We run evening parcel and grocery rounds in two university towns and can't find enough drivers for them.
We want an unmanned electric delivery vehicle with a closed cargo box and doors on both sides, for streets, cycle lanes and campus roads.

1. Volume is 200 a year. Works cost may reach €25,000 each, sensors included, and all tooling together €250,000.
2. It carries 300 kg, and at least ten crates of 600 × 400 × 320 mm. The load floor lies 550 to 750 mm above the road. Open doors reach no more than 800 mm from the side.
3. At most 3,000 mm long, 1,200 mm wide, 2,100 mm high and 600 kg empty. It turns between kerbs 7.5 m apart.
4. Drive rated 3 kW at 72 V, as our permits and stores are set up for. Laden, it does 20 km/h on the level, pulls away on a 15% ramp and crosses 75 mm speed humps.
5. It works 8 hours of stop-and-go rounds on one charge and refills within 10 hours from a 230 V, 16 A outlet. A flat pack must be changed on level ground, from the left side only.
6. Laden, it stops within 8 m from top speed on a dry road. It holds itself on the ramp without power. If the main supply fails, it still steers and brakes to a stop.
7. Touching someone with its front or rear stops it, and so can a bystander. It sees all round, day and night. It never drives with a door open.
8. Rain, road salt and full sun, from −10 to +35 °C.
9. Other bodies will later replace the cargo box; what drives the vehicle must stay untouched.
10. Our works covers machining, woodwork, sheet and tube, plastics forming, welding, coating and assembly. Regular suppliers cast, forge, mould, press, extrude, spin, print and build electronics.

---

**What a round asks of the vehicle**

1. **Loads.** I plan for 500 kg empty, so 800 kg gross and about 2 kN a wheel. The ramp needs 800 × 9.81 × 0.148 = 1,160 N, plus about 120 N of rolling drag. At a 250 mm wheel radius that is 320 N m. For kerbs I take a sideways knock of 1.5 wheel loads.

**Driving without the box**

2. **Three units.** Everything that drives, except two navigation aerials on the box's roof, sits in the chassis or in a short tower at the front. The box stands behind on six M10 screws and has one bulkhead connector. A body in one piece would be lighter, but each new body would then mean new wiring and sensor mounts. The screws pass 14 mm holes under large washers, which absorbs the scatter of two weldments.

3. **Frame.** Two rails of 40 × 60 × 2.5 mm S235 tube run from nose to tail. With 600 kg spread between the dampers' heads, 1.775 m apart, each rail sees 2,943 N × 1.775 m / 8 = 653 N m. On 7,480 mm³ that is 87 MPa at rest and 218 MPa at 2.5 g. A 40 × 40 tube would reach 390 MPa and yield.

**A pack that leaves sideways**

4. **Battery.** The 72 V, 100 Ah pack is 230 mm high without its lifting bows. The belly is about 145 mm above the road, so the pack can't drop out below on level ground, and above it stands the box. It therefore rides between the axles in a drawer that opens to the left. A travel of 780 mm puts its inner end 15 mm outside the skirt, where a hoist lifts it. Slides rated 120 kg a pair carry the 68 kg pack. Two 14 mm pins lock the drawer.

**Wheels, steering and stopping**

5. **Drive.** Hub motors would need 160 N m each on the ramp, and two controllers. One 3 kW motor on a bought rear axle needs 32 N m through its 10:1 gears. The axle's peak of 425 N m gives 1,700 N at the road. At 265 rpm the wheels make 25 km/h.

6. **Springs.** Double wishbones guide the front wheels. A beam axle would sweep 100 mm plus its own height across the nose, where steering and brake gear belong. Four links and a lateral rod guide the rear axle. Front springs of 50 N/mm act through a ratio of 0.71, so both ends have about 25 N/mm at the wheel. Half the payload moves the body only 15 mm.

7. **Knuckle.** At 400 a year a forging die doesn't pay, so I weld it from laser-cut S355 plates and a turned stub. In the knock the 35 mm stub sees 2,943 N × 250 mm + 1,962 N × 18 mm = 771 N m. On 4,209 mm³ that is 183 MPa, about half of yield, but without the notch at its shoulder. That notch, and the 10 mm plate with its welds, still have to be worked out.

8. **Steering.** Tyre scrub of some 60 N m a wheel acts on levers of 47 and 92 mm at full lock and needs 1.9 kN at the rack. The gear is rated 3.5 kN at 60 mm/s, or 210 W. A motor directly on the pinion of 7 mm radius would have to give 25 N m at 82 rpm. A 17:1 worm lets a 300 W motor do it with about 2 N m. The 56 mm rack travel turns the outer wheel 31 degrees.

9. **Brakes.** An electric caliper at each wheel needs four drivers. One 2 kN actuator on a 19 mm tandem cylinder makes 7 MPa in two circuits. With 32 mm pistons, friction of 0.35 and 84 mm radius, each wheel can get about 330 N m. The rear wheels can't hold that: with the centre of mass some 0.7 m up and a grip of 0.8, they lock above about 4.7 m/s². Braked just below that, it stops from 25 km/h in 5.1 m, after 2.1 m while the rod moves. A self-locking actuator on the rear calipers and a spring brake on the motor are there to hold it parked. The ramp asks 290 N m of them at the wheels; whether they give it has to be worked out.

**A box for narrow footways**

10. **Doors.** One leaf across the opening would swing about 1.4 m out. Two leaves a side reach about 675 mm, seal included. Each is a frame of aluminium tube 20 mm deep with a bonded 1.5 mm skin and 1 mm lining, a closed box that resists twist. Bolt switch and door switch lie in series, so only a shut and bolted door reads as locked.

11. **Curved skins.** A steel mould for a 2 m skirt would eat most of the tooling budget, and hand laminating means 2,600 shells a year. Thermoforming needs only cheap one-sided moulds. Shells are 4 mm thick, mostly ABS. The ends of a skirt move (90 − 12) × 10⁻⁶ × 1,000 mm × 30 K = 2.3 mm against the frame, so its brackets hold it through elastic pads at least 3 mm thick. The box's flat sides stay aluminium sheet.

**Seeing and being stopped**

12. **Sensors.** A spinning lidar stands on a mast above the roof. A second lidar, cameras and ultrasonic probes are to cover what it misses. A taller mast would see closer behind, and 260 mm are left below the height limit.

13. **Stop loop.** Touch strips at both ends, two buttons and a radio receiver share two channels. Either channel opens the traction contactor. A single button on the right would be out of reach from the left, so each side of the tower has one.

**Wires and hoses**

14. 3 kW at 72 V is 42 A, carried by 16 mm² cable behind a 63 A breaker. Motor cables hang in a slack loop between a frame clamp and the moving axle. A separate 12 V, 12 Ah battery keeps steering and brakes alive when the pack drops out. Brake hoses lie in rubber-lined clips.

**How the pieces are made**
- Frame, wishbones, links: sawn or bent steel tube with folded clevises, drilled in jigs, welded, powder coated. The rails' four sawn ends under the nose would cut a hand that reaches in there, so they are deburred before coating and closed with plastic caps. The tail posts' open lower ends, just ahead of the rear bumper, are deburred likewise.
- Brackets, trays, electrical box: laser-cut and folded sheet. Tubes take rivet nuts and most sheets clinch nuts, since the walls are too thin to tap.
- Cargo frame and doors: sawn 6063 tube.
- Wheels: gravity die cast A356, 800 a year.
- Mast housing, side pods, lamp buckets, charge well: injection moulded.
- Bezel, camera mounts, eye housings: printed PA12, which needs no tools.
- Bought: axle, rack, dampers, brakes, slides, locks, lamps, sensors, controllers.

**Order of assembly**
1. Weld and coat the frame; cap the rails' ends under the nose.
2. Fit steering gear, wishbones, front dampers, knuckles and hubs.
3. Hang the rear axle; fit its links, dampers and stabiliser.
4. Fit brake actuators, electrical tray, drawer and pack; lay looms and hoses.
5. Fit liners, wheels, bumpers, skirts and fascia.
6. Fit the deck, then the tower with its shell, roof, mast and face.
7. Build the box aside with its rear end open, lower it, screw it down and lay in the mat; then bond in the rear wall with its cap.

For service, the face unhooks after two screws, the mast lifts off after four bolts, and a cover in the left skirt opens on fuses and drawer pins.

**Check against the brief**
- Cost: not costed; works cost and tooling must both be added up before release. Formed skins, printed small parts, welded knuckles and the bought axle serve it.
- Payload 300 kg: not shown. At a guessed 2.5 g the rails lie only 7% below S235's yield of 235 MPa, before holes, welds and fatigue. These have to be worked out, with S355 or a thicker wall if needed; whole vehicle to be tested.
- Crates: met, twelve in two layers: 3 × 600 mm on 1,980 mm, 2 × 400 mm on 950 mm, and 2 × 320 mm in the 795 mm below the roof bows. Six floor screw heads stand 8 mm proud, so a 10 mm foam mat with a hole round each lies on the floor.
- Floor height: met, 673 mm on the mat. Door reach: met, about 675 mm.
- Size: met with the wheels straight, 2,656 × 1,055 × 1,840 mm over strips, arch lips and lidar. At full lock the front tyres stand out to about 1,260 mm, but a vehicle's width is measured with its wheels straight. The driving software must reckon with those 1,260 mm wherever it steers past people and posts.
- Empty mass: 500 kg estimated, to be weighed.
- Turning: met by calculation, 2 × (1.65 m / sin 31° + 0.15 m) = about 6.7 m.
- 3 kW, 72 V, 20 km/h: met, with 25 km/h, where 120 N of rolling and about 55 N of air drag take 1.2 kW. Ramp: met, 1,700 N against 1,280 N.
- Humps: met at walking pace, with about 130 mm under the laden belly. At full bump 95 mm are left, both less what the tyres give, so faster crossing is to be tested.
- Eight hours: to be tested; 7.2 kWh allows 900 W on average.
- Charging: missed in frost so far, and to be tested; 100 Ah at 12 A takes 8.3 h plus taper. Lithium iron phosphate cells mustn't be charged below 0 °C, so the pack needs a heater.
- Pack change from the left on level ground: met, as the open drawer holds the whole pack outside the skirt.
- Stopping: about 7.2 m calculated, to be tested; only the actuator's force keeps the rear wheels from locking. A reducing valve in the rear lines must keep them from locking before the front ones; its setting has to be worked out, laden and empty. At the actuator's full 2 kN, 330 N m at each front wheel and 140 N m at each rear one still give 4.7 m/s². Holding on the ramp and stopping on backup power: to be tested.
- Touch stop: missed so far, and to be tested; the strips stand foremost at both ends, but only at shin height, and leave the body's corners bare. They must run round the corners, with a second pair higher up; whether the front one fits between headlamps and face, and lets the face unhook, has to be checked. Bystander stop: met, with a button on each side of the tower.
- All-round view: to be tested. The roof hides the ground from the top lidar for about 17 m behind; rear camera and probes must fill that.
- No driving with an open door: missed so far, and to be tested; the series switches report it, but only software blocks the drive. The switches must also cut its torque through a relay; how that joins the stop loop on the two circuit boards has to be worked out.
- Weather: to be tested.
- Other bodies: missed in one point. Both navigation aerials sit on the box, so each body needs its own; the rest of the driving gear stays. Both must move to the tower's roof, where the heading has to be tested at closer spacing and with the mast hiding part of the sky.
- Still open: one steering motor without a brake, and one actuator for both brake circuits. The steering motor needs a spring brake to hold its angle during the stop; its torque, room and release have to be worked out. If the actuator fails, the drive's spring brake must stop the vehicle; its torque has to be worked out.

I haven't yet put the reducing valve, the longer and higher touch strips, the doors' relay, the aerials' move, the steering motor's brake and the pack's heater into the model that follows. All of them, the torque of the drive's spring brake, the strength of rails and knuckles, and the two cost sums hold up its release.

design.py (build123d, millimetres) builds the pieces and their assembly, and ends with product, the parts list, where each made piece names the folder of its shop programs. Its other words: bodies: what moves as one, the first standing still; joins: how the copies of a body hold; joints: a tree, each at 0 in the pose drawn; stops: copies that meet at the end of a range; loops: pins that close a linkage; couples: gears, screws, belts and cables; rolls: how it runs on the floor; springs: their two ends; cables: drawn only; order: each copy with the way it comes from, and how far; show: about six seconds of the product at work; along: threaded on before the wire is fixed; bends: pressed aside as the other moves; carries: the load of its use; yearly: how many are made in a year; spec: the ratings, loads, sizes and flows of such a product; drives: what moves each axis; tools: tool points with their payload; harnesses: wires and cables with their ends, holds and runs, cut to length. Part 1 of 7:

FILE: design.py
"""Autonomous delivery vehicle: chassis, sensor tower and a cargo module with two doors on each side.

The front is toward -y, the vehicle's left toward +x; the origin is on the ground under the front axle.
Shells and large panels have that origin as their own; every other piece is built round its seat or axis.
"""
import math
from collections import defaultdict
from contextlib import contextmanager
from functools import cache

from build123d import *


# ---- Main sizes
YEARLY = 200
WHEELBASE, TRACK = 1650, 900
TYRE_D, TYRE_W = 500, 140
AXLE_Z = TYRE_D / 2
HALF_W = 520
SKIRT_Z, DECK_Z, WAIST, EAVES = 150, 620, 630, 1500
SEAM_Y, TAIL_Y = -80, 1920  # where the cargo module meets the tower and the rear cap
LEAN = 3  # of the sides above the waist
DRAFT = 3  # of the nose and tail in plan
WALL = 4
BOND, PAD_T = 0.15, 3  # an adhesive film; the elastic pads on which the skirts grow with heat
GAP = 2  # between shells
EDGE_BREAK = 0.3  # on the cut edges of the panels that a hand meets

LEFT, RIGHT, FRONT, REAR, UP, DOWN = (1, 0, 0), (-1, 0, 0), (0, -1, 0), (0, 1, 0), (0, 0, 1), (0, 0, -1)
SIDES = {1: "left", -1: "right"}
ADD, CUT, KEEP = Mode.ADD, Mode.SUBTRACT, Mode.INTERSECT

# ISO metric threads: pitch, clearance hole, across flats, bolt head, nut, nut with insert
METRIC = {3: (0.5, 3.4, 5.5, 2, 2.4, 3.3), 4: (0.7, 4.5, 7, 2.8, 3.2, 4.4), 5: (0.8, 5.5, 8, 3.5, 4.7, 6.2), 6: (1, 6.6, 10, 4, 5.2, 7),
          8: (1.25, 9, 13, 5.3, 6.8, 9.2), 10: (1.5, 10.5, 16, 6.4, 8.4, 11.4), 12: (1.75, 12.2, 18, 7.5, 10.8, 14.4)}
BUTTON_HEAD = {3: 5.7, 4: 7.6, 5: 9.5, 6: 10.5, 8: 14, 10: 17.5}  # ISO 7380
CLINCH = {4: (5.4, 7.9, 2, 0.9), 5: (6.4, 8.7, 2, 0.9), 6: (8.7, 11, 4, 0.9)}  # hole, across, height, shank
RIVET_NUT = {4: (6, 8.8, 4.5), 5: (7, 9.8, 5.5), 6: (9, 11.2, 6.5), 8: (11, 13, 8), 10: (13, 15.4, 10)}  # hole, depth as set, thread length
SLEEVES = {6: (10, 1.5), 8: (14, 2.5), 10: (20, 3)}  # tubes that keep a bolt from crushing a hollow section: diameter, wall
PLAY, WASHERS = 4, {5: (5.3, 15, 1.2), 6: (6.4, 18, 1.6), 10: (10.5, 30, 2.5)}  # oversize of the holes between large weldments; ISO 7093: bore, outside, thickness

# ---- Skin
# The nose in plan: straight sides from the seam to the shoulder, then a superellipse. Rows: z, half width at the seam, shoulder y, tip y
NOSE_FULL = 2.2
NOSE_BACK = SEAM_Y + 30
TOWER_ROWS = tuple((z, HALF_W - (z - WAIST) * math.tan(math.radians(LEAN)), shoulder, tip) for z, shoulder, tip in (
    (540, -306, -541), (740, -308, -534), (940, -311, -517), (1140, -314, -491), (1340, -317, -458), (1540, -320, -420)))
FASCIA_ROWS = ((225, 474, -296, -482), (280, 498, -301, -506), (335, 513, -305, -521), (390, 520, -307, -530), (445, 520, -307, -535),
               (500, 520, -307, -538), (555, 520, -307, -540), (610, 520, -307, -539), (665, 520, -307, -537))
FASCIA_Z = 272  # its lower edge
DIP = ((0, 575), (300, 585), (462, 621))  # x, z: its upper edge dips from the waist toward the middle
ARCH_HALF, ARCH_TOP, ARCH_R, ARCH_SPRING = 348, 565, 280, 255  # a three-centre arch
ARCH_Y = (-30, WHEELBASE + 30)
FLARE_W, FLARE_OUT, FLARE_Z, FLARE_TILT = 50, 5, 345, 1.8  # the lip round each arch fades out at FLARE_Z
CHIN_Z, CHIN_Y, CHIN_SWEEP, CHIN_R = 318, -534, 820, 55
LAMP_X, LAMP_Z, LAMP_D, LAMP_FLOOR = 280, 468, 168, -462
LAMP_POCKET = 176
BUCKET_D = 216  # each pocket is a piece of its own
LAMP_HOLE, LAMP_PCD = 120, 142
FACE_HALF, FACE_Z = 410, (636, 1374)
FACE_LAP = 20
FACE_SCREWS, KEEPER_T = ((-42, -502), (42, -502)), 6
EYE_X, EYE_Z, EYE_D = 205, 1103, 146
EYE_LAMPS = ((64, 28, 19), (26, -35, -31))  # diameter, outward, up
EYE_LAMP_DEPTH, EYE_TIE_X = 20, 20  # their loom is tied to the large lamps' backs
SMILE_HALF, SMILE_Z, SMILE_W = 145, (832, 893), 12
DEPTH_Z, DEPTH_SLOT = 690, (172, 50, 14)
HOOD_Z, HOOD_Y, HOOD_W = (1377, 1440), -458, (150, 112)
BROW_CAMERA = (0, -456, 1476)
SONAR_Z, CORNER_SONAR, SONAR_D = 507, (452, 440), 20
PLATE_DOT = (88, 440)  # holes for a number plate
MARKER_Y, MARKER_Z = 300, 558
SCREEN_Y, SCREEN_Z, SCREEN_HOLE, SCREEN_TILT = -204, 1220, (180, 264, 12), 7
HATCH_Y, HATCH_Z, HATCH_HOLE = -200, 932, (188, 276, 11)
POD_Y, POD_Z, DOME_Z = -218, 1460, 1380
DOME_D, DOME_COLLAR = 42, (9, 21)  # the collar's edges over the dome's axis
POD_WALL, BUTTON_HOLE = 2.5, 16.2
CORNER_R, RIB_R = 1.5, 0.8  # in the mouldings: between two walls, and at a rib's root
STOP_Y, STOP_Z = -150, 1388
PANEL_HOLE = 22.3  # IEC 60947 22 mm
ROOF_CROWN = ((-1.5, 1488), (1.5, 1526), (2.5, 1527), (25, 1545), (140, 1598), (380, 1601))  # poles of the roof's section: inset from its edge, z
ROOF_HALF, BROW_Y, BROW_SHOULDER, ROOF_END = 477, -505, -295, 2024
ROOF_JOINT = 1400  # a flanged and bonded joint in the cargo roof
RIB_T, ROOF_BEAD = 6, (3.6, 12, 10)  # the ribs that close the roofs' ends; inset, width and height of the beads on which the roofs grow with heat
SHELL_TOP, CAP_TOP, SEALANT = EAVES - 4, EAVES - 3, 8  # a bead of sealant closes the gap over each
ROOF_PANELS = ((BROW_Y - 10, SEAM_Y - GAP / 2), (SEAM_Y + GAP / 2, ROOF_JOINT), (ROOF_JOINT + BOND, ROOF_END + 10))
MAST_Y, MAST_TOP, MAST_WALL = -272, 1738, 3
MAST_ROWS = ((1545, 178, -404, -190), (MAST_TOP, 164, -368, -194))  # z, width, front y, rear y
LIDAR_WINDOW, LIDAR_POST = (74, 18, 84), (39, 45, 14)  # diameter, from, to; inner and outer radius and width of the three posts under the cap
BAND_Z, WINDOW_Z = (1665, 1691), 1598
STATUS_LEAD_Y = -379
MAST_GAP, MAST_SEAL = 3, (10, 4.5)  # the housing's edge stands on a foam strip: width, thickness
LIDAR_HOLE, LIDAR_LIP, LIDAR_SPACER = 34, (43, 1.5), 10
ANTENNA_Y = (80, 1643)
TUCK_Z, TUCK = 330, 30  # the skirt tucks under from here down
TUCK_R = ((TUCK_Z - SKIRT_Z) ** 2 + TUCK ** 2) / (2 * TUCK)
TAIL_END, TAIL_LEAN, TAIL_R = 2055, 2.4, 85
CAP_BRACKET_Z, CAP_STAY = (700, 930, 1160), (170, 760)
VALANCE_Z, TAIL_Z = 484, 300
TAIL_LAMP, REAR_SONAR, REAR_CAMERA_Z = (340, 556), (260, 400), 440  # x, z
DRAWER_Y, FLAP_W, FLAP_Z = 1027, 480, 450  # the battery flap in the left skirt
PULL_Z, PULL = 390, (100, 30, 12)
COVER, COVER_Z, COVER_STRIP = (360, 214, 12), 458, 38  # the service opening in the left skirt, beside the electrical box
MAIN_SWITCH = (810, 520)  # y, z in the left skirt
BRACKET_W, BRACKET_LEG, PAD_AT, SILL_LEAN = 26, 45, 26, 10  # of the shells' brackets

# ---- Frame. Tubes: width, height, wall, corner radius
MAIN_TUBE, POST_TUBE, LIGHT_TUBE = (40, 60, 2.5, 4), (40, 40, 2.5, 4), (30, 30, 2, 3)
DECK_T = 3
BEARER_Z = DECK_Z - DECK_T - LIGHT_TUBE[1]  # undersides
RAIL_Z = BEARER_Z - MAIN_TUBE[1]
REAR_ARM_T = 10
RAIL_X, RAIL_Y = 260, (-400, TAIL_END - WALL - REAR_ARM_T - 0.1)
BEARER_Y, BEARER_HALF = (-290, -135, -45, 440, 920, 1400, 1695, 1885), 498
BAY_Y, BAY_HALF, BAY_TOP = (365, 769, 1285), 476, SKIRT_Z + MAIN_TUBE[1]
NOSE_RAIL_X = 110
SILL_X = (-414, 0, 414)
EYE_W, EYE_OD, EYE_ID = 31.8, 36, 28  # of every suspension pivot, on an M10 bolt
EYE_PRESS, HONE = 0.06, 0.3  # on the diameter: a bush's interference, and the stock that is ground out of a seat
FORK, FORK_T, CLEVIS_H, UPRIGHT_H = 40, 4, 30, 60
CLEVIS_W = 40.5  # the eye goes in however the two folds scatter, and the bolt draws the cheeks onto it
LINK_TUBE, LEAD_IN = (22, 3), 0.6

# ---- Suspension and steering. Points of the left side: x, z
BUMP = 50  # wheel travel each way
PIVOT_Y = 110
LOWER_PIVOT, LOWER_BALL = (165, 175), (375, 175)
UPPER_PIVOT, UPPER_BALL = (175, 350), (360, 350)
LEG_KNEE, LEG_BEND = 66, 44
CUP_OD, CUP_ID, CUP_H, CUP_PRESS = 44, 34, 26, 0.07
STUD_NECK, EAR_T, EAR_HOLE, TAPER = 27, 12, 13.8, 1 / 10  # the ball studs' seats: large end, taper 1:10
KNUCKLE_X, KNUCKLE_T = 410, 10
RACK_Y, RACK_Z, RACK_HALF, RACK_TRAVEL, RACK_CASE = 55, 245, 170, 56, 70
ARM_BALL = (331, 95)  # x, y
PINION_AT, PINION_R, WORM_RATIO, WORM_APART = (-30, 38), 7, 17, 38
GEARBOX_Z, STEERING_WALL, STEERING_T = 405, 131, 4
GUSSET_X, GUSSET_W = 100, (42, 16)  # they stand over the nose rails; width at foot and head
SERRATION, YOKE_L, YOKE_GRIP, PINCH_X, SLIT = 17, 60, 20, 11.5, 2  # DIN 5481 15 x 17; each M8 pinch bolt lies in a groove of its shaft
PINCH_Z = (YOKE_GRIP / 2, YOKE_L - YOKE_GRIP / 2)
DAMPER_SEAT_T = 8
DAMPER_FOOT = (305, LOWER_PIVOT[1] + LINK_TUBE[0] / 2 + DAMPER_SEAT_T + CLEVIS_H)
DAMPER_HEAD = {"Front": (RAIL_X - MAIN_TUBE[0], RAIL_Z - CLEVIS_H), "Rear": (RAIL_X, RAIL_Z - CLEVIS_H)}  # the front one leans in, through the wide part of the upper wishbone
DAMPER_L, DAMPER_BODY = {end: math.dist(DAMPER_FOOT, head) for end, head in DAMPER_HEAD.items()}, 175
SPRING_SEAT, SPRING_L, SPRING_OD = 48, 193, 60
FRONT_SPRING_FREE, REAR_SPRING_FREE = 231, 246  # level at half payload, and still seated at full droop
COILS = {"Front": (9, 10, 50), "Rear": (8, 12, 25)}  # wire, active coils, N a mm
LINK_Z, PANHARD_Z = (180, 320), 385
AXLE_PAD, AXLE_PLATE, PAD_BOLTS = (90, 80), 10, (64, 44)
LINK_Y = (BAY_Y[2] + MAIN_TUBE[0] / 2 + CLEVIS_H, WHEELBASE - AXLE_PAD[1] / 2 - AXLE_PLATE - CLEVIS_H)
BAR_D, BAR_X, BAR_Y, BAR_BLOCK, BAR_BEND = 18, 330, 1930, 18, 36
BAR_BOLTS, LIMITER_D, BAR_CAP_T = 42, 10, 3
BAR_SEAT = BAR_D + 0.3
DROP_NECK, DROP_BALL, DROP_STUD = 20, 20, (12, 15)  # thread, its length
DROP_Y = WHEELBASE + AXLE_PAD[1] / 2 + AXLE_PLATE + DROP_NECK
# The rear axle's gear train: place along the axle, rise, pitch radii
GEAR_X, GEAR_RISE = -120, 15
CROWN_R, COUNTER_R, INPUT_R = 70, (21, 42), 14

# ---- Hubs, brakes and wheels; heights are measured outward from the wheel's middle plane
HUB_FACE, HUB_FLANGE, HUB_PILOT = 25, 132, 60
STUD_PCD, STUD_SEAT = 100, 12.5  # 4 x 100, M12 x 1.5
HUB_BEARING, HUB_RING = (35, 64, -18, 19), (48, 3)  # DAC 35 x 64 x 37; outside and corner radius of its inner ring
HUB_BARREL, HUB_BORE, HUB_GROOVE, HUB_WASHER = 78, 53, 67, (21, 50, 6)  # DIN 472 groove 67 x 2.15, DIN 6340 washer
STUB_SPIGOT, STUB_FILLET, STUB_TIP = 35, 2.5, 46
HUB_SEAT = HUB_BEARING[1] - 0.04  # P7
VALVE_AT, VALVE_LEAN, VALVE_HOLE = (143.5, 25), 33.7, 8.8  # ETRTO 8.8 hole in the well's outer flank
VALVE_WALL, VALVE_GRIP, VALVE_SPOT = 8.6, 3.5, 14  # the flank is counterbored to the valve's groove
DISC_D, DISC_AT, HAT_T = 190, (-10, 0), 5
CALIPER_BOLTS = ((-56, -44), (-56, 44))
LEVER_AT, SHEATH_STOP = (-96, 40, -92), (-150, 6)  # where the parking wire meets its lever; x and thickness of the stop that its sheath bears on
ADJUSTER = (-14, 12, 20, 28)  # from the face that it screws into: tip, head, the sheath's seat, mouth
RIM_R, BEAD_R, WELL_R, RIM_HALF, RIM_LIP = 169.5, 152, 134.5, 57, 10  # ETRTO 12 x 4.5J H2
BEAD_SEAT, HUMP_Z, WELL_Z = 19.5, 31.5, 19
CAP_GROOVE = (62, 6, 10)  # diameter, and depths from and to, of the groove that the hub cap snaps into
WHEEL_PAD, WHEEL_FACE, NUT_SEAT = HUB_FACE + HAT_T, 58, 44
NUT_D, NUT_CONE, NUT_POCKET, STUD_HOLE = 22, 60, 23, 13  # cone seats of the M12 x 1.5 wheel nuts
BUMPER_TUBE, BUMPER_Z, BUMPER_Y, BUMPER_R, BUMPER_ARC = (25, 40, 2, 3), 250, -519, 1350, 17.5
BUMPER_ARM_X, REAR_BAR_HALF = 165, 406

# ---- Brake actuators, electrics and battery
NOSE_TRAY_Y, TRAY_T, TRAY_HALF = (140, 348), 4, 425
TRAY_Z = BAY_TOP + TRAY_T
ANGLE_T, BRACKET_T = 3, 8
STROKE, ROD_Z = 30, 33 + BRACKET_T  # of both actuators; the rod's height over the underside of their bracket
BRAKE_AT, PARKING_AT, ABUTMENT, MASTER_EYE = (-50, 195), (0, 1352), 115, 65
BOX_AT, BOX, BOX_T, BOX_LIP = (220, 567), (340, 310, 130), 1.5, 18
GLANDS = {"battery": (20, 128), "controller": (20, 92), "supply": (20, 59), "return": (20, 26), "steering": (25, -24), "brake": (25, -62), "tower": (25, -134)}  # thread, y
LOOM_Y, LOOM_Z, LOOM_HOLE, LOOM_ENDS = {"Rear": 0, "Front": -98}, 42, 43, (-22, 50)  # Deutsch HDP20, shell 24: where its wires leave, inside and outside the wall
LOOM_RINGS = ((0, 1), (5, 8), (10, 16), (15, 22))  # its contacts: radius, number
GLAND_Z, TIE_MOUNT_H = 88, 6
GASKET_T, LID_GAP, BOX_BAR = 3, 2, 4
GLAND_SIZES = {20: (24, 8.8), 25: (29, 10.2)}  # across flats, bore as tightened
BOARDS, BOARD_T, STANDOFF = {"Control board": (150, 130), "Body board": (150, 100)}, 1.6, 10
BOARD_HOLES = {name: [(x, y) for x in (5 - w / 2, 0, w / 2 - 5) for y in (5 - h / 2, h / 2 - 5)] for name, (w, h) in BOARDS.items()}
BACKUP, BACKUP_Y, BACKUP_ROOM, STRAP_T, STRAP_SCREW = (150, 70, 145), 295, (1.5, 3), 1.5, 45.5  # room beside the block, and for the pad over it
CLAMP_D, CLAMP_SCREW, CLAMP_X = 17, 19, (-110, 55)  # of the motor cables
HOSE_D, CLIP_SCREW, HOSE_LEAN = 6, 12, 30  # of the brake hoses; the last clip of a front hose leans, to lead it outside the wishbone's bolt
CASES = {"Drive controller": (200, 140, 60), "Converter": (190, 84, 60), "Charger": (210, 112, 75), "Steering driver": (76, 66, 32), "Brake driver": (76, 66, 32),
         "Fuse block": (76, 120, 30), "Contactor": (60, 46, 52), "Breaker": (60, 40, 52), "Computer": (280, 150, 84), "Ethernet switch": (130, 80, 32),
         "Router": (110, 80, 30), "Navigation receiver": (110, 80, 36), "Stop receiver": (80, 60, 30), "Backup module": (60, 76, 34)}
SLIDE, SLIDE_X, SLIDE_Z, DRAWER_TRAVEL = (940, 19, 52), 4, 183, 780
DRAWER_X, DRAWER_Z, DRAWER_H, DRAWER_T = (-240, 480), 156, 100, 2
SHIM = 2  # behind each slide screw, chosen from 0 to 4 on a setting bar, so that the slides stand parallel in a frame as welded
DRAWER_W = BAY_Y[2] - BAY_Y[1] - MAIN_TUBE[0] - 2 * (SLIDE[1] + SHIM)
BATTERY_X, BATTERY_W, BATTERY_H, SOCKET_Z = (-245, 450), 376, 230, 325
BATTERY_FOOT, BATTERY_SCREWS = (424, 8), ((-190, 110, 410), 402)  # width and height; x, and distance across
PIN_D, PIN_X, PIN_H, PIN_KEEPER_T, PIN_SCREWS = 14, (410, 325), 20, 6, (56, 20, 0, -33)  # the drawer's two locking pins
KEEPER_SLOT = (PIN_D + 1, PIN_D + 7)
LOCK_THROW, LOCK_SCREWS = 10, ((-12, 35), (12, 35))
LINER_X, LINER_R, LINER_T = (350, 502), 330, 3
CARGO_BOLT_X, RISER_AT, FAN_AT, SPEAKER_AT = 180, (0, -205), (170, -212), (-170, -212)

# ---- Tower frame
TOWER_TUBE = (25, 25, 2, 3)
TOWER_X, TOWER_WALL, TOWER_FRONT, PANEL_T = 325, SEAM_Y - 7, -345, 3
TOWER_POST_Y = (TOWER_WALL - TOWER_TUBE[0] / 2, -250)
FOOT_T, SHELF_Z = 6, 800
TOWER_TOP = EAVES - PANEL_T - TOWER_TUBE[0]
MAST_BOLTS, MAST_HALF, LIDAR_SCREWS = (76, 80), 55, (68, 40)
FRONT_LIDAR_AT, FRONT_LIDAR_H, FRONT_LIDAR_SCREWS = (0, MAST_Y - 30, (WINDOW_Z + BAND_Z[0]) / 2), 44, ((-38, -40), (38, -40), (0, -8))
BULKHEAD_Z = 1400
BULKHEAD_HOLE, WALL_SEAL, FLOOR_SEAL, DECK_INSET, PLUG_D = (140, 60, 10), (22, 5.5), (18, 4), 12, 16  # seals: width, thickness
CAMERA_BACK, POD_SCREWS, SCREEN_BACK, SCREEN_PLUGS = -420, ((-50, 4), (50, 4)), -28, -48
HATCH_PIVOT, HATCH_SWING, WELL_DEPTH, WELL_WALL, WELL_FLANGE = (80, -9), 103, 44, 2.5, 2

# ---- Cargo module. On a side wall u runs along from the doors' seam, v up the lean from the waist, w outward
CARGO_Y, CARGO_HALF, END_T = (SEAM_Y + TAIL_Y) / 2, (TAIL_Y - SEAM_Y) / 2 - 2, 2
SKIN_T, DOOR_PITCH, DOOR_TOP, EAVES_V = 1.5, 695, 778, 869
GUTTER = (7, 10)
FLOOR_T, LINING_T = 3, 1
MAT = (950, 10, 40)  # width, thickness, and the holes round the heads of the floor's screws, which stand 8 proud
HANDLE_U, HANDLE_V, HANDLE_CENTRES = 50, 440, 128
CARGO_TUBE, SILL_TUBE, FLOOR_TUBE, DOOR_TUBE, STILE_TUBE = (30, 30, 2, 0), (30, 30, 3, 0), (30, 40, 3, 0), (20, 20, 2, 0), (60, 20, 2, 0)
LOCK_TUBE, HEAD_V = (20, 20, 3, 0), DOOR_TOP - SKIN_T
SILL_W = -SKIN_T - CARGO_TUBE[0] - SILL_TUBE[0] / 2
DOOR_PIVOT, DOOR_W, DOOR_SWING, DOOR_INSET, LOCK_U = 679, -SKIN_T - DOOR_TUBE[0] / 2, 110, 6, 110
CROSS_Y = (-45, 440, 920, 1400, 1885)
SEAL, MEETING_SEAL = (14, 11, 1.5, 4), (14, 10, 1.5, 4)  # hollow EPDM sponge, squeezed by 2 to 2.5 with 0.05 N a mm at most
JAMB_U, JAMB_PLATE, SEAL_U, SEAL_V = DOOR_PITCH + 5.5, 80, DOOR_PIVOT - DOOR_TUBE[0], DOOR_INSET + DOOR_TUBE[1] / 2
STRIKE, LOCK_W = (12, 14), DOOR_W - 1.75  # bore and outside of the bush that the seals press on the bolt, with 40 N at most
CONTACT_U, CONTACT_H, CONTACT_GAP, CONTACT_EAR, CONTACT_SCREWS = 34, 13, 3, 2.5, (-16, 16)  # each door's reed switch and magnet
STAY_AT, STAY_W, STAY_T, STAY_PIN = (150, 320), 19, 4, 10  # the check stay's pins on door and head rail, from the hinge
SLEEVE_OUT = 2
SLEEVE_LENGTHS = {"Tail sleeve": MAIN_TUBE[0] - MAIN_TUBE[2] + SLEEVE_OUT, "Bearer sleeve": LIGHT_TUBE[1] - LIGHT_TUBE[2] + SLEEVE_OUT,
                  "Mast sleeve": TOWER_TUBE[1] - TOWER_TUBE[2] + SLEEVE_OUT, "Floor sleeve": FLOOR_TUBE[1] - FLOOR_TUBE[2] + 1}

# ---- Sockets and terminals of the bought units: kind, place, the way the plug or wire leaves
POWER_POLE, POWER_PAIR = {"amps": 120, "mm2": 16}, {"amps": 25, "mm2": 6}  # sealed, latched plugs: a touch-proof single pole for 1000 V, and Deutsch DTP
PORTS = {
    "Drive controller": {**{name: ("push-pull 1", (62, y, 68), LEFT) for name, y in (("B+", -48), ("U", 0), ("V", 24), ("W", 48))}, "B-": ("push-pull 1", (-70, -52, 68), REAR),
                         "control": ("Deutsch 4", (106, -25, 30), LEFT), "encoder": ("M12 8", (106, 30, 30), LEFT), "key": ("Deutsch 2", (-106, 20, 30), RIGHT)},
    "Converter": {"in": ("Deutsch 2", (-70, 0, 66), UP), **{name: ("ring M6", (72, y, 66), LEFT) for name, y in (("+", 30), ("-", 10), ("backup +", -10), ("backup -", -30))}},
    "Charger": {"out": ("Deutsch 2", (-80, 0, 81), UP), "mains": ("Deutsch 3", (60, 0, 81), UP), "earth": ("ring M6", (88, -30, 81), FRONT)},
    "Earth stud": {"ring": ("ring M6", (0, 0, 8), LEFT)},
    "Terminal fuse": {"out": ("ring M6", (0, 0, 22), LEFT)},
    "Backup battery": {pole: ("ring M6", (60, y, BACKUP[2] + 6), LEFT) for pole, y in (("+", 16), ("-", -16))},
    "Backup module": {"bus": ("ring M6", (14, 24, 40), REAR), "battery": ("ring M6", (-16, -24, 40), FRONT), "control": ("Deutsch 4", (-16, 16, 40), UP)},
    "Battery socket": {"+": ("push-pull 1", (-22, 14, 14), RIGHT), "-": ("push-pull 1", (-22, -14, 14), RIGHT), "out": ("Deutsch 4", (0, 0, 12), UP),
                       "charge": ("Deutsch 2", (26, 0, 12), UP), "data": ("Deutsch 4", (52, 0, 12), UP)},
    "Breaker": {"in": ("ring M6", (-16, 0, 58), RIGHT), "out": ("ring M6", (16, 0, 58), LEFT)},
    "Contactor": {"out": ("ring M6", (-16, 0, 58), RIGHT), "in": ("ring M6", (16, 0, 58), LEFT), "coil": ("Micro-Fit 2x2", (0, -29, 36), FRONT)},
    "Fuse block": {"+": ("ring M6", (-20, 40, 36), RIGHT), "-": ("ring M6", (-20, 16, 36), RIGHT), "steering": ("XT90", (22, 42, 36), UP), "brake": ("XT90", (22, 14, 36), UP),
                   "tower": ("XT60", (22, -14, 36), UP), "board": ("XT60", (22, -42, 36), UP)},
    "Steering driver": {"supply": ("XT90", (24, 0, 38), UP), "motor": ("XT90", (0, 16, 38), UP), "bus": ("Micro-Fit 2x2", (-24, -18, 38), UP)},
    "Brake driver": {"supply": ("XT90", (24, 0, 38), UP), "motor": ("XT90", (0, 16, 38), UP), "sensor": ("Micro-Fit 2x2", (-24, 18, 38), UP), "bus": ("Micro-Fit 2x1", (-24, -18, 38), UP)},
    "Motor housing": {name: ("ring M6", (34, 92, z), RIGHT, REAR) for name, z in (("U", 5), ("V", 35), ("W", 65))},
    "Motor brake": {"coil": ("M8 3", (0, 63, 26), REAR)},
    "Motor encoder": {"plug": ("M12 8", (0, 37, 57), REAR)},
    "Rack housing": {"angle": ("M12 4", (PINION_AT[0], PINION_AT[1] - RACK_Y - 32, 57), FRONT)},
    "Steering stator": {"plug": ("Deutsch 2", (WORM_APART, -130, 44), UP)},
    "Front caliper": {"port": ("fitting", (-92, 0, -62), DOWN)},
    "Rear caliper": {"port": ("fitting", (-105, 0, -87), DOWN)},
    "Master cylinder": {name: ("fitting", (x, y * 22, 0), (0, y, 0)) for name, x, y in (("left front", 100, -1), ("right front", 82, -1), ("left rear", 58, 1), ("right rear", 40, 1))},
    "Brake actuator": {"motor": ("Deutsch 2", (-30, 0, 72), UP), "sensor": ("Superseal 3", (-70, 0, 72), UP)},
    "Parking actuator": {"plug": ("Superseal 2", (-110, 0, 72), UP)},
    "Computer": {**{f"camera {k}": ("SMA", (25 * k - 100, -81, 62), FRONT) for k in range(9)}, "video": ("HDMI", (-110, -81, 26), FRONT), "touch": ("USB-A", (-75, -81, 26), FRONT),
                 "position": ("USB-A", (-45, -81, 26), FRONT), "depth": ("USB-A", (-15, -81, 26), FRONT), "sound": ("Micro-Fit 2x1", (20, -81, 26), FRONT),
                 "supply": ("Mini-Fit 2x2", (60, -81, 26), FRONT), "network": ("RJ45", (110, -81, 26), FRONT)},
    "Ethernet switch": {"supply": ("Micro-Fit 2x1", (-45, -46, 18), FRONT), "computer": ("RJ45", (45, -46, 18), FRONT), "router": ("RJ45", (0, -46, 18), FRONT),
                        "lidar": ("RJ45", (-20, 46, 18), REAR), "front lidar": ("RJ45", (20, 46, 18), REAR)},
    "Router": {"supply": ("Micro-Fit 2x1", (-35, 46, 18), REAR), "network": ("RJ45", (0, 46, 18), REAR)},
    "Navigation receiver": {"data": ("USB-B", (0, -46, 20), FRONT), "front": ("SMA", (20, 46, 20), REAR), "rear": ("SMA", (-20, 46, 20), REAR)},
    "Stop receiver": {"plug": ("Micro-Fit 2x3", (0, 36, 16), REAR)},
    "Bulkhead": {"locks": ("Deutsch 12", (30, 0, 24), UP), "front": ("SMA", (-15, 0, 24), UP), "rear": ("SMA", (-40, 0, 24), UP),
                 "cargo locks": ("Deutsch 12", (30, 0, -6), DOWN), "cargo front": ("SMA", (-15, 0, -6), DOWN), "cargo rear": ("SMA", (-40, 0, -6), DOWN)},
    "Lock case": {"plug": ("Micro-Fit 2x2", (0, 26, -36), REAR)},
    "Door switch": {"plug": ("Micro-Fit 2x1", (0, 14, CONTACT_H / 2), REAR)},
    "Pin lock": {"plug": ("Superseal 3", (0, 22, -28), REAR)},
    "Front lidar": {"plug": ("M12 8", (0, 20, -28), DOWN)},
}
SOCKET_SIZES = {"M12": (16, 16, 7.9), "M8": (11, 11, 5.4), "SMA": (8, 8, 3.9), "fitting": (13, 13, 6.4), "Deutsch": (21, 21, 3), "Superseal": (19, 19, 5),
                "HDMI": (22, 12, 1), "XT90": (23, 12, 1), "push-pull": (18, 18, 5), "Micro-Fit": (13, 13, 1)}

# ---- The boards' plugs: for each, the units that it serves and their nets in pin order
CAN, LINK = ("CANH", "CANL"), ("CANH", "CANL", "STOP_A2", "STOP_A4", "STOP_B2", "STOP_B4")
SONAR_BUS = ("AUX", "GND", "LIN")
DOORS = ("left front door", "left rear door", "right front door", "right rear door")
PLUGS = {
    "Control board": {
        "J1": {"fuse block": ("GND", "+12V")},
        "J2": {"contactor": ("SAFE", "CONTACTOR", "AUX", "OPENED")},
        "J3": {"steering driver": ("SAFE", "GND", *CAN)},
        "J4": {"brake driver": CAN},
        "J5": {"parking": ("PARK_A", "PARK_B"), "battery": CAN, "outer pin": ("PINS", "PIN1", "LOCKED1"), "inner pin": ("PINS", "PIN2", "LOCKED2"),
               "motor brake": ("SAFE", "RELEASE"), "controller": ("SAFE", "GND", *CAN), "backup": ("GND", "READY")},
        "J6": {**{f"{side} lamp": ("SIGNALS", "TAIL", "BRAKING", "REVERSE", f"TURN_{side[0].upper()}") for side in SIDES.values()},
               "left sonar": SONAR_BUS, "right sonar": SONAR_BUS, "strip": ("STOP_A1", "STOP_A2", "STOP_B1", "STOP_B2")},
        "J7": {"left lamp": ("LAMPS", "BEAM_L", "RING", "TURN_L"), "right lamp": ("LAMPS", "BEAM_R", "RING", "TURN_R"), "left sonar": SONAR_BUS, "middle sonar": SONAR_BUS, "right sonar": SONAR_BUS},
        "J8": {"left marker": ("SIGNALS", "TURN_L"), "right marker": ("SIGNALS", "TURN_R"), "strip": ("LOOP", "STOP_A1", "GND", "STOP_B1"), "angle": ("AUX", "GND", *CAN)},
        "J9": {"tower": LINK}},
    "Body board": {
        "J1": {"fuse block": ("GND", "+12V")},
        "J2": {"box": LINK},
        "J3": {"computer": ("COMPUTER", "GND", *CAN)},
        "J4": {"switch": ("AUX", "GND")},
        "J5": {"router": ("AUX", "GND")},
        "J6": {"receiver": ("AUX", "GND", "STOP_A3", "STOP_A4", "STOP_B3", "STOP_B4")},
        "J7": {"screen": ("AUX", "GND"), "stop": ("STOP_A2", "STOP_A3", "STOP_B2", "STOP_B3")},
        "J8": {**{f"{side} {size} eye": ("LAMPS", f"EYE_{side[0].upper()}") for side in SIDES.values() for size in ("large", "small")}, "smile": ("LAMPS", "SMILE")},
        "J9": {"status": ("LAMPS", "STATUS")},
        "J10": {"fan": ("LAMPS", "FAN")},
        "J11": {door: ("LOCKS", f"LOCK{k}", f"LOCKED{k}") for k, door in enumerate(DOORS, 1)},
        "J12": {"hatch": ("AUX", "SHUT")}},
}

# ---- Free lengths of each harness between its ends and holds, in the order of its runs
FREE_LENGTHS = {
    "Battery cables": [245, 230, 325, 360, 430, 130, 210, 295, 305, 395], "Controller feed": [130, 240],
    "Motor cables": [560, 330, 245, 66, 320, 240, 66, 305, 245, 66, 350, 325, 195], "Charging lead": [285, 265, 230, 665, 190], "Earth lead": [95],
    "Supply cable": [255, 290], "Return cable": [260, 295], "Backup link": [165], "Backup return": [220, 215], "Backup lead": [290],
    "Steering supply": [215], "Brake supply": [260], "Board supply": [170],
    "Contactor lead": [145], "Steering bus": [110], "Brake bus": [105], "Steering motor cable": [330, 335, 265, 230], "Brake actuator cable": [305, 330, 300, 300, 330],
    "Rear box loom": [150, 130], "Front box loom": [110, 105],
    "Rear loom": [175, 245, 555, 270, 375, 275, 205, 340, 275, 210, 245, 340, 275, 145, 325, 250, 165, 220, 205, 285, 250, 380, 545],
    "Front loom": [375, 265, 230, 405, 270, 150, 380, 300, 260, 235, 230, 185, 315, 390, 235, 385, 185, 315],
    "Tower riser": [455, 145, 290, 265, 230, 370, 140, 235, 145, 465, 495], "Rear camera lead": [395, 250, 275, 535, 440, 265, 230, 540],
    "Left front hose": [185, 210, 165, 210, 355], "Left rear hose": [345, 420, 535, 475], "Right front hose": [165, 200, 155, 240, 165, 210, 355],
    "Right rear hose": [340, 420, 675, 475], "Computer lead": [360], "Ethernet switch lead": [145], "Router lead": [145], "Stop receiver lead": [195],
    "Fan lead": [415, 190, 190], "Speaker lead": [305], "Computer patch lead": [325, 260], "Router patch lead": [115], "Navigation lead": [400, 280],
    "Front aerial link": [235], "Rear aerial link": [275], "Lock link": [350], "Screen leads": [420, 220, 445, 200], "Stop button lead": [385, 125, 155, 220, 190, 190, 170, 110],
    "Hatch lead": [370, 125], "Camera leads": [245, 315, 420, 185, 190, 135, 420, 180, 190, 135, 440, 435, 430, 425, 425, 425, 430, 435], "Depth camera lead": [700],
    "Face lamp loom": [33, 480, 400, 70, 90, 70, 90], "Face loom": [185, 680], "Lidar lead": [540, 90], "Front lidar lead": [470], "Status lamp lead": [575, 190],
    "Lock loom": [62, 445, 145, 145, 105, 105, 115, 230, 115, 185, 115, 100, 505, 145, 145, 105, 105, 115, 230, 115, 185, 115, 100],
    "Front aerial lead": [265], "Rear aerial lead": [530, 495, 495, 340],
}


# ---- Features, used inside BuildPart
def sin(degrees):
    return math.sin(math.radians(degrees))


def cos(degrees):
    return math.cos(math.radians(degrees))


def tan(degrees):
    return math.tan(math.radians(degrees))


def seat(at, z=UP, x=None):
    """The place at a point whose z, and x if given, point along the given ways."""
    return Plane(at, x_dir=x, z_dir=z).location


def spot(place, x=0, y=0, z=0):
    """A point of a placed piece."""
    return (place * Pos(x, y, z)).position


def way_of(place, way=UP):
    """A direction of a placed piece."""
    return spot(place, *way) - place.position


def grid(dx, dy, x=0, y=0):
    """The corners of a rectangular pattern."""
    return [(x + i * dx / 2, y + j * dy / 2) for i in (-1, 1) for j in (-1, 1)]


def outline(*corners):
    """A face inside the corners (x, y) or (x, y, radius)."""
    points, edges, turns = [Vector(c[0], c[1]) for c in corners], [], []
    for k, corner in enumerate(corners):
        here = points[k]
        back, on = (points[k - 1] - here).normalized(), (points[(k + 1) % len(points)] - here).normalized()
        radius, half = (*corner, 0)[2], back.get_angle(on) / 2
        turns.append((here + back * radius / tan(half), here + (back + on).normalized() * (radius / sin(half) - radius), here + on * radius / tan(half)) if radius else (here,))
    for before, turn in zip(turns[-1:] + turns, turns):
        if (turn[0] - before[-1]).length > 1e-6:
            edges.append(Edge.make_line(before[-1], turn[0]))
        if len(turn) == 3:
            edges.append(Edge.make_three_point_arc(*turn))
    return Face(Wire(edges))


def oblong(x0, x1, y0, y1, r=0):
    return outline((x0, y0, r), (x1, y0, r), (x1, y1, r), (x0, y1, r))


def centred(w, h, r=0):
    return oblong(-w / 2, w / 2, -h / 2, h / 2, r)


def symmetric(*corners):
    """A face from its corners on the +x side, in rising order."""
    return outline(*corners, *[(-c[0], *c[1:]) for c in reversed(corners) if c[0]])


def disc(d, x=0, y=0):
    return Pos(x, y) * Face(Wire.make_circle(d / 2))


def arched(points, *corners):
    """A face bounded by arcs through each three of the points, and closed over the corners."""
    arcs = [Edge.make_three_point_arc(*points[k:k + 3]) for k in range(0, len(points) - 2, 2)]
    return Face(Wire([*arcs, *Wire.make_polygon([points[-1], *corners, points[0]], close=False).edges()]))


def pad(face, start, end, plane=Plane.XY, mode=ADD):
    """Extrudes a sketch on a plane between two heights."""
    extrude(plane.offset(start) * face, amount=end - start, dir=plane.z_dir, mode=mode)


def drafted(face, start, end, draft=2, mode=ADD):
    """Extrudes a sketch between two heights; it narrows toward the end."""
    extrude(Pos(0, 0, start) * face, amount=abs(end - start), dir=UP if end > start else DOWN, taper=draft, mode=mode)


def block(x0, x1, y0, y1, z0, z1, r=0, mode=ADD):
    pad(oblong(x0, x1, y0, y1, r), z0, z1, mode=mode)


def boss(d, start, end, at=((0, 0),), plane=Plane.XY, mode=ADD):
    """Round bosses at points of a plane."""
    extrude([plane.offset(start) * disc(d, *p) for p in at], amount=end - start, dir=plane.z_dir, mode=mode)


def bore(d, start, end, at=((0, 0),), plane=Plane.XY):
    boss(d, start, end, at, plane, CUT)


def hexagon(flats, start, end, plane=Plane.XY, mode=ADD):
    pad(outline(*[(flats / 2 / cos(30) * cos(a), flats / 2 / cos(30) * sin(a)) for a in range(0, 360, 60)]), start, end, plane, mode)


def spun(*corners, at=Location(), mode=ADD):
    """Revolves the corners (radius, z) or (radius, z, fillet) about z."""
    revolve(at * (Plane.XZ * outline(*corners)), Axis(at.position, way_of(at)), mode=mode)


def bent(t, *corners, r=None):
    """The edge of a bent sheet: one face runs through the corners, the metal lies on their left. The inside radius is r, or t."""
    points, r = [Vector(*c) for c in corners], r or t
    lefts = [Vector(a.Y - b.Y, b.X - a.X).normalized() for a, b in zip(points, points[1:])]
    near, far = [], []
    for p, a, b in zip(points, lefts[:1] + lefts, lefts + lefts[-1:]):
        turn, q = a.cross(b).Z, p + (a + b) * (t / (1 + a.dot(b)))
        radii = (0, 0) if abs(turn) < 1e-9 else (r + t, r) if turn > 0 else (r, r + t)
        near.append((p.X, p.Y, radii[0]))
        far.append((q.X, q.Y, radii[1]))
    return outline(*near, *reversed(far))


def box_tube(section, length):
    """Rectangular tube along z, centred: width, height, wall, corner radius."""
    w, h, wall, r = section
    pad(centred(w, h, r) - centred(w - 2 * wall, h - 2 * wall, max(r - wall, 0)), -length / 2, length / 2)


def screw_holes(piece):
    """The hole series of a piece: one hole for each screw that the assembly plan puts through or into it."""
    for at, along, d, depth, _ in HOLES[piece]:
        bore(d, -0.2, depth + 0.2, plane=Plane(at, z_dir=along))


# ---- The assembly plan: each call of put, unit, screws or bolts adds its steps to the order
PIECES, PLACES, HOLES, BODIES = {}, defaultdict(list), defaultdict(list), defaultdict(list, frame=[])
JOINS, JOINTS, LOOPS, STOPS, COUPLES, SPRINGS, BENDS, DRIVES, ORDER = [], [], [], [], [], [], [], [], [[]]
# Walls too thin to tap: tubes take rivet nuts, sheets clinch nuts
TUBES = ("Top rail", "Top cross", "Deck bearer", "Cargo bearer", "Tower bearer", "Bay cross", "Bay post", "Bay sill", "Nose rail", "Rear tower post", "Front tower post",
         "Mast cross", "Cargo sill", "Head rail", "Lock rail", "Left lock stile", "Right lock stile")
SHEETS = {"Nose tray": TRAY_T, "Electrical tray": TRAY_T, "Deck": DECK_T, "Tower wall": PANEL_T, "Shelf": PANEL_T, "Shell bracket": ANGLE_T, "Cover strip": ANGLE_T, "Drawer": DRAWER_T,
          "Lidar bridge": PANEL_T, "Cap stay": ANGLE_T}


def folder(piece):
    return piece.lower().replace(" ", "_").replace("-", "_")


def xyz(point):
    return [round(v, 4) + 0.0 for v in point]


def made(material, finish, *pieces, **more):
    for piece in pieces:
        PIECES[piece] = {"folder": folder(piece), "material": material, "finish": finish, **more}


def bought(what, *parts):
    """A bought item and its parts: (piece, material, finish, grams, threads ...)."""
    for piece, material, finish, grams, *threads in parts:
        PIECES[piece] = {"bought": what, "material": material, "finish": finish, "grams": grams, "threads": threads}


def thread(d, start, end, male=False, pitch=None):
    """A thread between two points, or two heights on the z axis."""
    start, end = ((0, 0, p) if isinstance(p, (int, float)) else p for p in (start, end))
    return {"male": male, "d": d, "pitch": pitch or METRIC[d][0], "from": xyz(start), "to": xyz(end)}


def place_of(copy):
    piece, _, number = copy.rpartition("-")
    return PLACES[piece][int(number) - 1]


def body_of(copy):
    return next(body for body, copies in BODIES.items() if copy in copies)


def listed(things):
    return things if isinstance(things, list) else [things]


def new_copy(piece, place, body):
    PLACES[piece].append(place)
    BODIES[body].append(f"{piece}-{len(PLACES[piece])}")
    return BODIES[body][-1]


def join(copy, **kinds):
    JOINS.extend([copy, other, kind] for kind, others in kinds.items() for other in listed(others))


def step(copies, way, travel):
    """The copies come from one way, or along a list of moves from their place outward."""
    ORDER[-1].append({"put": list(copies), **({"path": [xyz(move) for move in way]} if isinstance(way, list) else {"from": xyz(way), "travel": travel})})


def put(piece, places=Location(), way=UP, travel=60, body="frame", **joins):
    """Puts one copy, or a list of them, and joins each as given: weld="Rail-1"."""
    copies = [new_copy(piece, place, body) for place in listed(places)]
    step(copies, way, travel)
    for copy in copies:
        join(copy, **joins)
    return copies if isinstance(places, list) else copies[0]


def unit(place, way, travel, *parts):
    """Puts the parts of one bought unit: (piece, body) or (piece, body, place within the unit)."""
    copies = [new_copy(piece, place * (*within, Location())[0], body) for piece, body, *within in parts]
    step(copies, way, travel)
    return copies


@contextmanager
def aside(name, way=UP, travel=100):
    """What is put inside is built on the bench, then put in as one."""
    ORDER.append([])
    yield
    steps = ORDER.pop()
    ORDER[-1].append({"group": name, "steps": steps})
    step(["@" + name], way, travel)


def note_hole(copy, at, along, d, depth, tapped=False):
    piece, back = copy.rpartition("-")[0], place_of(copy).inverse()
    at, along = spot(back, *at), way_of(back, along)
    if not any((at - h[0]).cross(along).length < 0.1 and (at + along * depth / 2 - h[0] - h[1] * h[3] / 2).length < 2 for h in HOLES[piece]):
        HOLES[piece].append((at, along, d, depth, tapped))
        if tapped and "threads" in PIECES[piece]:
            PIECES[piece]["threads"].append(thread(d, at, at + along * depth))


def step_of(copy, steps):
    """The list of steps in which a copy is put, and its place there."""
    for k, one in enumerate(steps):
        found = step_of(copy, one["steps"]) if "group" in one else copy in one["put"] and (steps, k)
        if found:
            return found


def prepare(base, piece, places, way, travel, kind):
    """Joins small pieces to a copy as soon as it is put, or as its weldment is finished."""
    steps, k = next(filter(None, (step_of(base, steps) for steps in ORDER)))
    welded = {copy for copy, _, how in JOINS if how == "weld"}
    while k + 1 < len(steps) and welded.intersection(steps[k + 1].get("put", ())):
        k += 1
    copies = put(piece, places, way, travel, body_of(base), **{kind: base})
    steps.insert(k + 1, ORDER[-1].pop())
    return copies


def rivet_nuts(d, points, way, base, then=()):
    hole, depth, length = RIVET_NUT[d]
    bought(f"blind rivet nut M{d}, {'flat' if d == 10 else 'reduced'} head, knurled steel, as set", (f"Rivet nut M{d}", "steel", "zinc steel", round((hole ** 2 - d ** 2) * depth / 170 + 3 * (d == 10), 1), thread(d, length - depth, -depth)))
    for point in points:
        note_hole(base, point, -way, hole, 4)
    prepare(base, f"Rivet nut M{d}", [seat(p, way) for p in points], [way * (depth + 2), *then], 0, "crimp")


def clinch_nuts(d, points, way, base):
    t, PIECES[f"Clinch nut M{d}"] = SHEETS[base.rpartition("-")[0]], {"bought": f"CLINCH M{d}"}
    for point in points:
        note_hole(base, point, -way, CLINCH[d][0], t)
    prepare(base, f"Clinch nut M{d}", [seat(p - way * t, -way) for p in points], -way, 3, "press")  # the sheet flows into the nut's groove


def sleeves(piece, d, points, way, base):
    """Each stands on the inside of a tube's far wall, at a point, and is welded where it leaves the near one."""
    length = SLEEVE_LENGTHS[piece]
    for point in points:
        note_hole(base, Vector(point) + Vector(way) * length, -Vector(way), SLEEVES[d][0] + 0.5, 7)
    prepare(base, piece, [seat(p, way) for p in points], way, length + 2, "weld")


def fastener(kind, d, length):
    PIECES[f"{kind} M{d}x{length}"] = {"bought": {"Bolt": "ISO4017", "Screw": "ISO7380", "Cap screw": "ISO4762"}[kind] + f" M{d}x{length}"}
    return f"{kind} M{d}x{length}"


def screws(d, length, points, way, grip, through, into, kind="Screw", tapped=True, then=()):
    """Screws, with threadlocker, through a grip into threads whose mouths are the points. into: one copy, or one for each point; then: their further way out."""
    way, points, mouths = Vector(way), [Vector(p) for p in points], defaultdict(list)
    for point, base in zip(points, into if isinstance(into, list) else [into] * len(points)):
        for copy in listed(through):
            note_hole(copy, point + way * grip, -way, METRIC[d][1], grip)
        if tapped:
            mouths[base].append(point)
    for base, own in mouths.items():
        if base.rpartition("-")[0] in TUBES:
            rivet_nuts(d, own, way, base, then)
        elif base.rpartition("-")[0] in SHEETS:
            clinch_nuts(d, own, way, base)
        else:
            for point in own:
                note_hole(base, point, -way, d, length - grip + 2, True)
    return put(fastener(kind, d, length), [seat(p + way * grip, way) for p in points], [way * (length + 2), *then], body=body_of(listed(into)[0]))


def floating_screws(d, length, points, grip, through, into, **more):
    """Screws from above, on large washers over oversize holes."""
    bought(f"large washer ISO 7093 for M{d}", (f"Washer M{d}", "steel", "zinc steel", round((WASHERS[d][1] ** 2 - d ** 2) * WASHERS[d][2] / 162, 1)))
    for point in points:
        for copy in listed(through):
            note_hole(copy, Vector(point) + (0, 0, grip), Vector(DOWN), d + PLAY, grip)
    put(f"Washer M{d}", [Pos(Vector(point) + (0, 0, grip)) for point in points], UP, 10)
    screws(d, length, points, UP, grip + WASHERS[d][2], [], into, **more)


def nuts(d, points, way, body, travel=None, then=()):
    PIECES[f"Lock nut M{d}"] = {"bought": f"ISO7040 M{d}"}
    return put(f"Lock nut M{d}", [seat(p, way) for p in points], [Vector(way) * (travel or 2 * d), *then], body=body)


def bolts(d, length, points, way, grip, through, then=(), head=()):
    """Bolts and lock nuts through a grip whose middles are the points. then, head: the further way out of nuts and bolts."""
    way, points = Vector(way), [Vector(p) for p in points]
    for point in points:
        for copy in listed(through):
            note_hole(copy, point + way * grip / 2, -way, METRIC[d][1], grip)
    body = body_of(listed(through)[0])
    put(fastener("Bolt", d, length), [seat(p + way * grip / 2, way) for p in points], [way * (length + 2), *head], body=body)
    nuts(d, [p - way * grip / 2 for p in points], -way, body, length - grip + 2, then)


def joint(moves, kind, on, at, axis, span=None, **more):
    """A joint has the name of the body that it moves."""
    JOINTS.append({"name": moves, "type": kind, "on": on, "moves": moves, "at": xyz(at), "axis": xyz(axis), **({"range": span} if span else {}), **more})


def loop(first, second, at, axis, **more):
    LOOPS.append({"between": [first, second], "at": xyz(at), "axis": xyz(axis), **more})


def stops(name, ends, first, second):
    STOPS.extend({"joint": name, "at": end, "between": [first, second]} for end in ends)


def placed(piece, shape):
    return [place * shape for place in PLACES[piece]]


# ---- Standard fasteners
def shank(d, length):
    spun((0, 0), (d / 2, 0), (d / 2, 0.5 - length), (d / 2 - 0.5, -length), (0, -length))


def make_bolt(d, length):
    with BuildPart() as part:
        hexagon(METRIC[d][2], 0, METRIC[d][3])
        shank(d, length)
    return part.part


def make_screw(d, length):
    with BuildPart() as part:
        spun((0, 0), (BUTTON_HEAD[d] / 2, 0), (BUTTON_HEAD[d] / 2, 0.15 * d), (0.4 * d, 0.55 * d), (0, 0.55 * d))
        hexagon(0.6 * d, 0.15 * d, d, mode=CUT)
        shank(d, length)
    return part.part


def make_cap_screw(d, length):
    with BuildPart() as part:
        boss(1.5 * d + 1, 0, d)
        hexagon(0.8 * d, 0.45 * d, d, mode=CUT)
        shank(d, length)
    return part.part


def make_lock_nut(d):
    _, _, flats, _, nut, tall = METRIC[d]
    with BuildPart() as part:
        hexagon(flats, 0, nut)
        spun((0, nut), (0.47 * flats, nut), (0.4 * flats, tall), (0, tall))
        bore(d, 0, tall)
    return part.part


def ring(inside, outside, start, end):
    with BuildPart() as part:
        boss(outside, start, end)
        bore(inside, start, end)
    return part.part


def make_washer(d):
    inside, outside, t = WASHERS[d]
    return ring(inside, outside, 0, t)

# ---- The skin's outer bodies. A wall above 0 gives the room inside, one below 0 a body that stands off the skin
def between(rows, z):
    """A row at any height, on curves that pass through the rows and never overshoot."""
    k = max(0, min(len(rows) - 2, sum(row[0] <= z for row in rows) - 1))
    h = rows[k + 1][0] - rows[k][0]
    t, values = (z - rows[k][0]) / h, []
    for column in range(1, len(rows[0])):
        rates = [(b[column] - a[column]) / (b[0] - a[0]) for a, b in zip(rows, rows[1:])]
        slopes = [rates[0], *(2 * p * q / (p + q) if p * q > 0 else 0 for p, q in zip(rates, rates[1:])), rates[-1]]
        values.append((1 - t) ** 2 * ((1 + 2 * t) * rows[k][column] + t * h * slopes[k]) + t * t * ((3 - 2 * t) * rows[k + 1][column] + (t - 1) * h * slopes[k + 1]))
    return values


def superellipse(angle, full):
    r = (abs(cos(angle)) ** full + abs(sin(angle)) ** full) ** (-1 / full)
    return r * cos(angle), r * sin(angle)


def nose_point(rows, angle, z):
    """The nose from the left shoulder (0) over the tip (90) to the right shoulder (180)."""
    (half, shoulder, tip), (across, ahead) = between(rows, z), superellipse(angle, NOSE_FULL)
    y = shoulder + (tip - shoulder) * ahead
    return Vector((half - (SEAM_Y - y) * tan(DRAFT)) * across, y, z)


def nose_normal(rows, angle, z):
    return (nose_point(rows, angle - 0.01, z) - nose_point(rows, angle + 0.01, z)).cross(nose_point(rows, angle, z + 0.1) - nose_point(rows, angle, z - 0.1)).normalized()


def on_nose(rows, x, z):
    """A seat on the nose: z out of the skin, x level."""
    low, high = 0, 180
    while high - low > 1e-7:
        angle = (low + high) / 2
        low, high = (angle, high) if nose_point(rows, angle, z).X > x else (low, angle)
    out = nose_normal(rows, angle, z)
    return seat(nose_point(rows, angle, z), out, Vector(UP).cross(out))


def side_normal(s):
    return Vector(s, -tan(DRAFT), tan(LEAN)).normalized()


def on_side(s, y, z, out=None):
    """A seat on the tower's flat side: z out of the skin, y up."""
    out = out or side_normal(s)
    return seat((s * (HALF_W - (z - WAIST) * tan(LEAN) - (SEAM_Y - y) * tan(DRAFT)), y, z), out, Vector(-s * tan(LEAN), 0, 1).cross(out))


def horseshoe(points, back, draft=0):
    """A level section: a spline through the points, with straight legs from its ends to y = back."""
    ends = [Vector(p.X + math.copysign(abs(back - p.Y) * tan(draft), p.X), back, p.Z) for p in (points[0], points[-1])]
    pace = abs(points[1].Y - points[0].Y)
    ways = [(points[0] - ends[0]).normalized().rotate(Axis.Z, -draft / 4) * pace, (ends[1] - points[-1]).normalized().rotate(Axis.Z, draft / 4) * pace]
    bow = Edge.make_spline(points, ways, parameters=list(range(len(points))), scale=False)
    return Wire([Edge.make_line(ends[0], points[0]), bow, Edge.make_line(points[-1], ends[1]), Edge.make_line(ends[1], ends[0])])


@cache
def nose(rows, wall=0):
    def inside(angle, z):
        n = nose_normal(rows, angle, z)
        return nose_point(rows, angle, z) - Vector(n.X, n.Y) * (wall / (1 - n.Z ** 2))
    return Solid.make_loft([horseshoe([inside(7.5 * k, row[0]) for k in range(25)], NOSE_BACK + wall, DRAFT) for row in rows])


def roof_section(end, inset, z, back, thinner=0):
    """A level section of the roof from y = back to its front (-1) or rear (1) end."""
    half = ROOF_HALF - inset - thinner
    if end > 0:
        return Pos(0, 0, z) * symmetric((half, back), (half, ROOF_END - 0.8 * inset - thinner, TAIL_R - 0.1 * inset - thinner)).outer_wire()
    root, reach = BROW_SHOULDER + 0.6 * inset, BROW_Y + inset + thinner
    return horseshoe([Vector(half * a, root + (reach - root) * b, z) for a, b in (superellipse(angle, 2.3) for angle in range(0, 181, 10))], back)


@cache
def roof(end, wall=0):
    crown, back = Edge.make_bezier(*ROOF_CROWN), SEAM_Y + 60 + wall if end < 0 else TAIL_Y - 300 - wall
    steps = [(crown @ (k / 18) ** 1.8, crown % (k / 18) ** 1.8) for k in range(19)]
    dome = Solid.make_loft([roof_section(end, at.X, at.Y - wall * slope.X, back, wall * slope.Y) for at, slope in steps])
    return dome if end < 0 else dome + Solid.extrude(dome.faces().sort_by(Axis.Y)[0], (0, SEAM_Y + 240 - TAIL_Y, 0))


def tail_outline(lean, wall, z):
    half = HALF_W - (z - WAIST) * tan(lean) - wall
    end = TAIL_END - (z - WAIST) * tan(TAIL_LEAN if lean else 0) - wall
    start = TAIL_Y - 30 - wall
    return symmetric((half + (TAIL_Y - start) * tan(DRAFT), start), (half - (end - TAIL_Y) * tan(DRAFT), end, TAIL_R - wall))


@cache
def tail(lean, wall=0):
    """The rounded rear end: upright below the waist, leaning above it."""
    return Solid.make_loft([Pos(0, 0, z) * tail_outline(lean, wall, z).outer_wire() for z in (TAIL_Z - 50, EAVES + 50)], ruled=True)


@cache
def mast(wall=0):
    with BuildPart() as part:
        loft([Pos(0, 0, z - wall) * oblong(wall - w / 2, w / 2 - wall, front + wall, rear - wall, 46 - wall) for z, w, front, rear in MAST_ROWS], ruled=True)
        fillet(part.faces().sort_by(Axis.Z)[-1].edges(), 24 - wall)
    return part.part


def arch(y, grow=0):
    """A wheel arch as a sketch in y and z."""
    apart, rise = ARCH_HALF - ARCH_R, ARCH_TOP - ARCH_SPRING
    crown = (apart ** 2 + rise ** 2 - ARCH_R ** 2) / (2 * (rise - ARCH_R))
    blend = math.degrees(math.atan2(crown - rise, apart))
    rear, front = ([(y + s * (apart + (ARCH_R + grow) * cos(a)), ARCH_SPRING + (ARCH_R + grow) * sin(a)) for a in (0, blend / 2, blend)] for s in SIDES)
    return Face(Wire([Edge.make_three_point_arc(*rear), Edge.make_three_point_arc(rear[2], (y, ARCH_TOP + grow), front[2]), Edge.make_three_point_arc(*front[::-1]),
                      *Wire.make_polygon([front[0], (front[0][0], 0), (rear[0][0], 0), rear[0]], close=False).edges()]))


def flare(y, wall, toe=0):
    """The lip round a left-hand arch; toe sinks its front end into the skin."""
    lip = Solid.make_loft([Plane.YZ.offset(HALF_W - wall - sunk) * arch(y, grow).outer_wire() for sunk, grow in ((10, FLARE_W + 10), (0, 12))], ruled=True)
    lip = lip.rotate(Axis((HALF_W, 0, FLARE_Z), REAR), FLARE_TILT).rotate(Axis((HALF_W, SEAM_Y, 0), UP), -toe)
    return lip & Solid.make_box(100, 900, 400, Plane((HALF_W - 50, -300, TUCK_Z + 65) if toe else (HALF_W - 50, y - 450, TUCK_Z + 5)))


@cache
def skirt_body(wall=0, flares=ARCH_Y):
    """The left side below the waist."""
    with BuildPart() as part:
        boss(2 * (TUCK_R - wall), -TAIL_Y - 200, 400 - SEAM_Y, [(HALF_W - TUCK_R, TUCK_Z)], Plane.XZ)
        block(HALF_W - 60 - wall, HALF_W + 20, SEAM_Y - 400, TAIL_Y + 200, SKIRT_Z - 30, TUCK_Z, mode=KEEP)
        block(HALF_W - 60 - wall, HALF_W - wall, SEAM_Y - 400, TAIL_Y + 200, TUCK_Z, WAIST + 30)
        for y in flares:
            add(flare(y, wall))
    return part.part


@cache
def fascia_body(wall=0):
    """The nose below the waist, with its arch lips and chin."""
    lip = flare(ARCH_Y[0], wall, DRAFT + 1.6)
    chin = Solid.revolve(Plane.YZ * disc(2 * (CHIN_R - wall), CHIN_R - CHIN_SWEEP, CHIN_Z), 46, Axis.Z)
    with BuildPart() as part:
        add([nose(FASCIA_ROWS, wall), lip, lip.mirror(Plane.YZ), Pos(0, CHIN_Y + CHIN_SWEEP) * Rot(0, 0, -23) * chin])
    return part.part


# ---- Openings and trimmed edges of the shells: (plane, sketch, depth), each cut against its plane's normal
AHEAD, BEHIND = Plane.XZ.offset(600), Plane((0, TAIL_END + 50, 0), x_dir=RIGHT, z_dir=REAR)


def trim(cuts):
    for plane, face, depth in cuts:
        pad(face, -depth, 0, plane, CUT)


def seen_on(plane, *points):
    """A sketch on a plane through points in space."""
    return outline(*[tuple(plane.to_local_coords(Vector(p)))[:2] for p in points])


def face_outline(grow=0):
    half, low, high = FACE_HALF + grow, FACE_Z[0] - grow, FACE_Z[1] + grow
    return symmetric((0, low - 2, 2500), (half - 6, low + 14, 150 + grow), (half + 4, 1060, 4000), (half - 8, high - 4, 112 + grow), (0, high + 1, 4000))


def dip(edge, far):
    """What lies above or below the curved seam of tower and fascia, seen from the front."""
    return Pos(0, edge) * symmetric((*DIP[0], 4000), (*DIP[1], 1000), (*DIP[2], 5.1), (DIP[2][0], far))
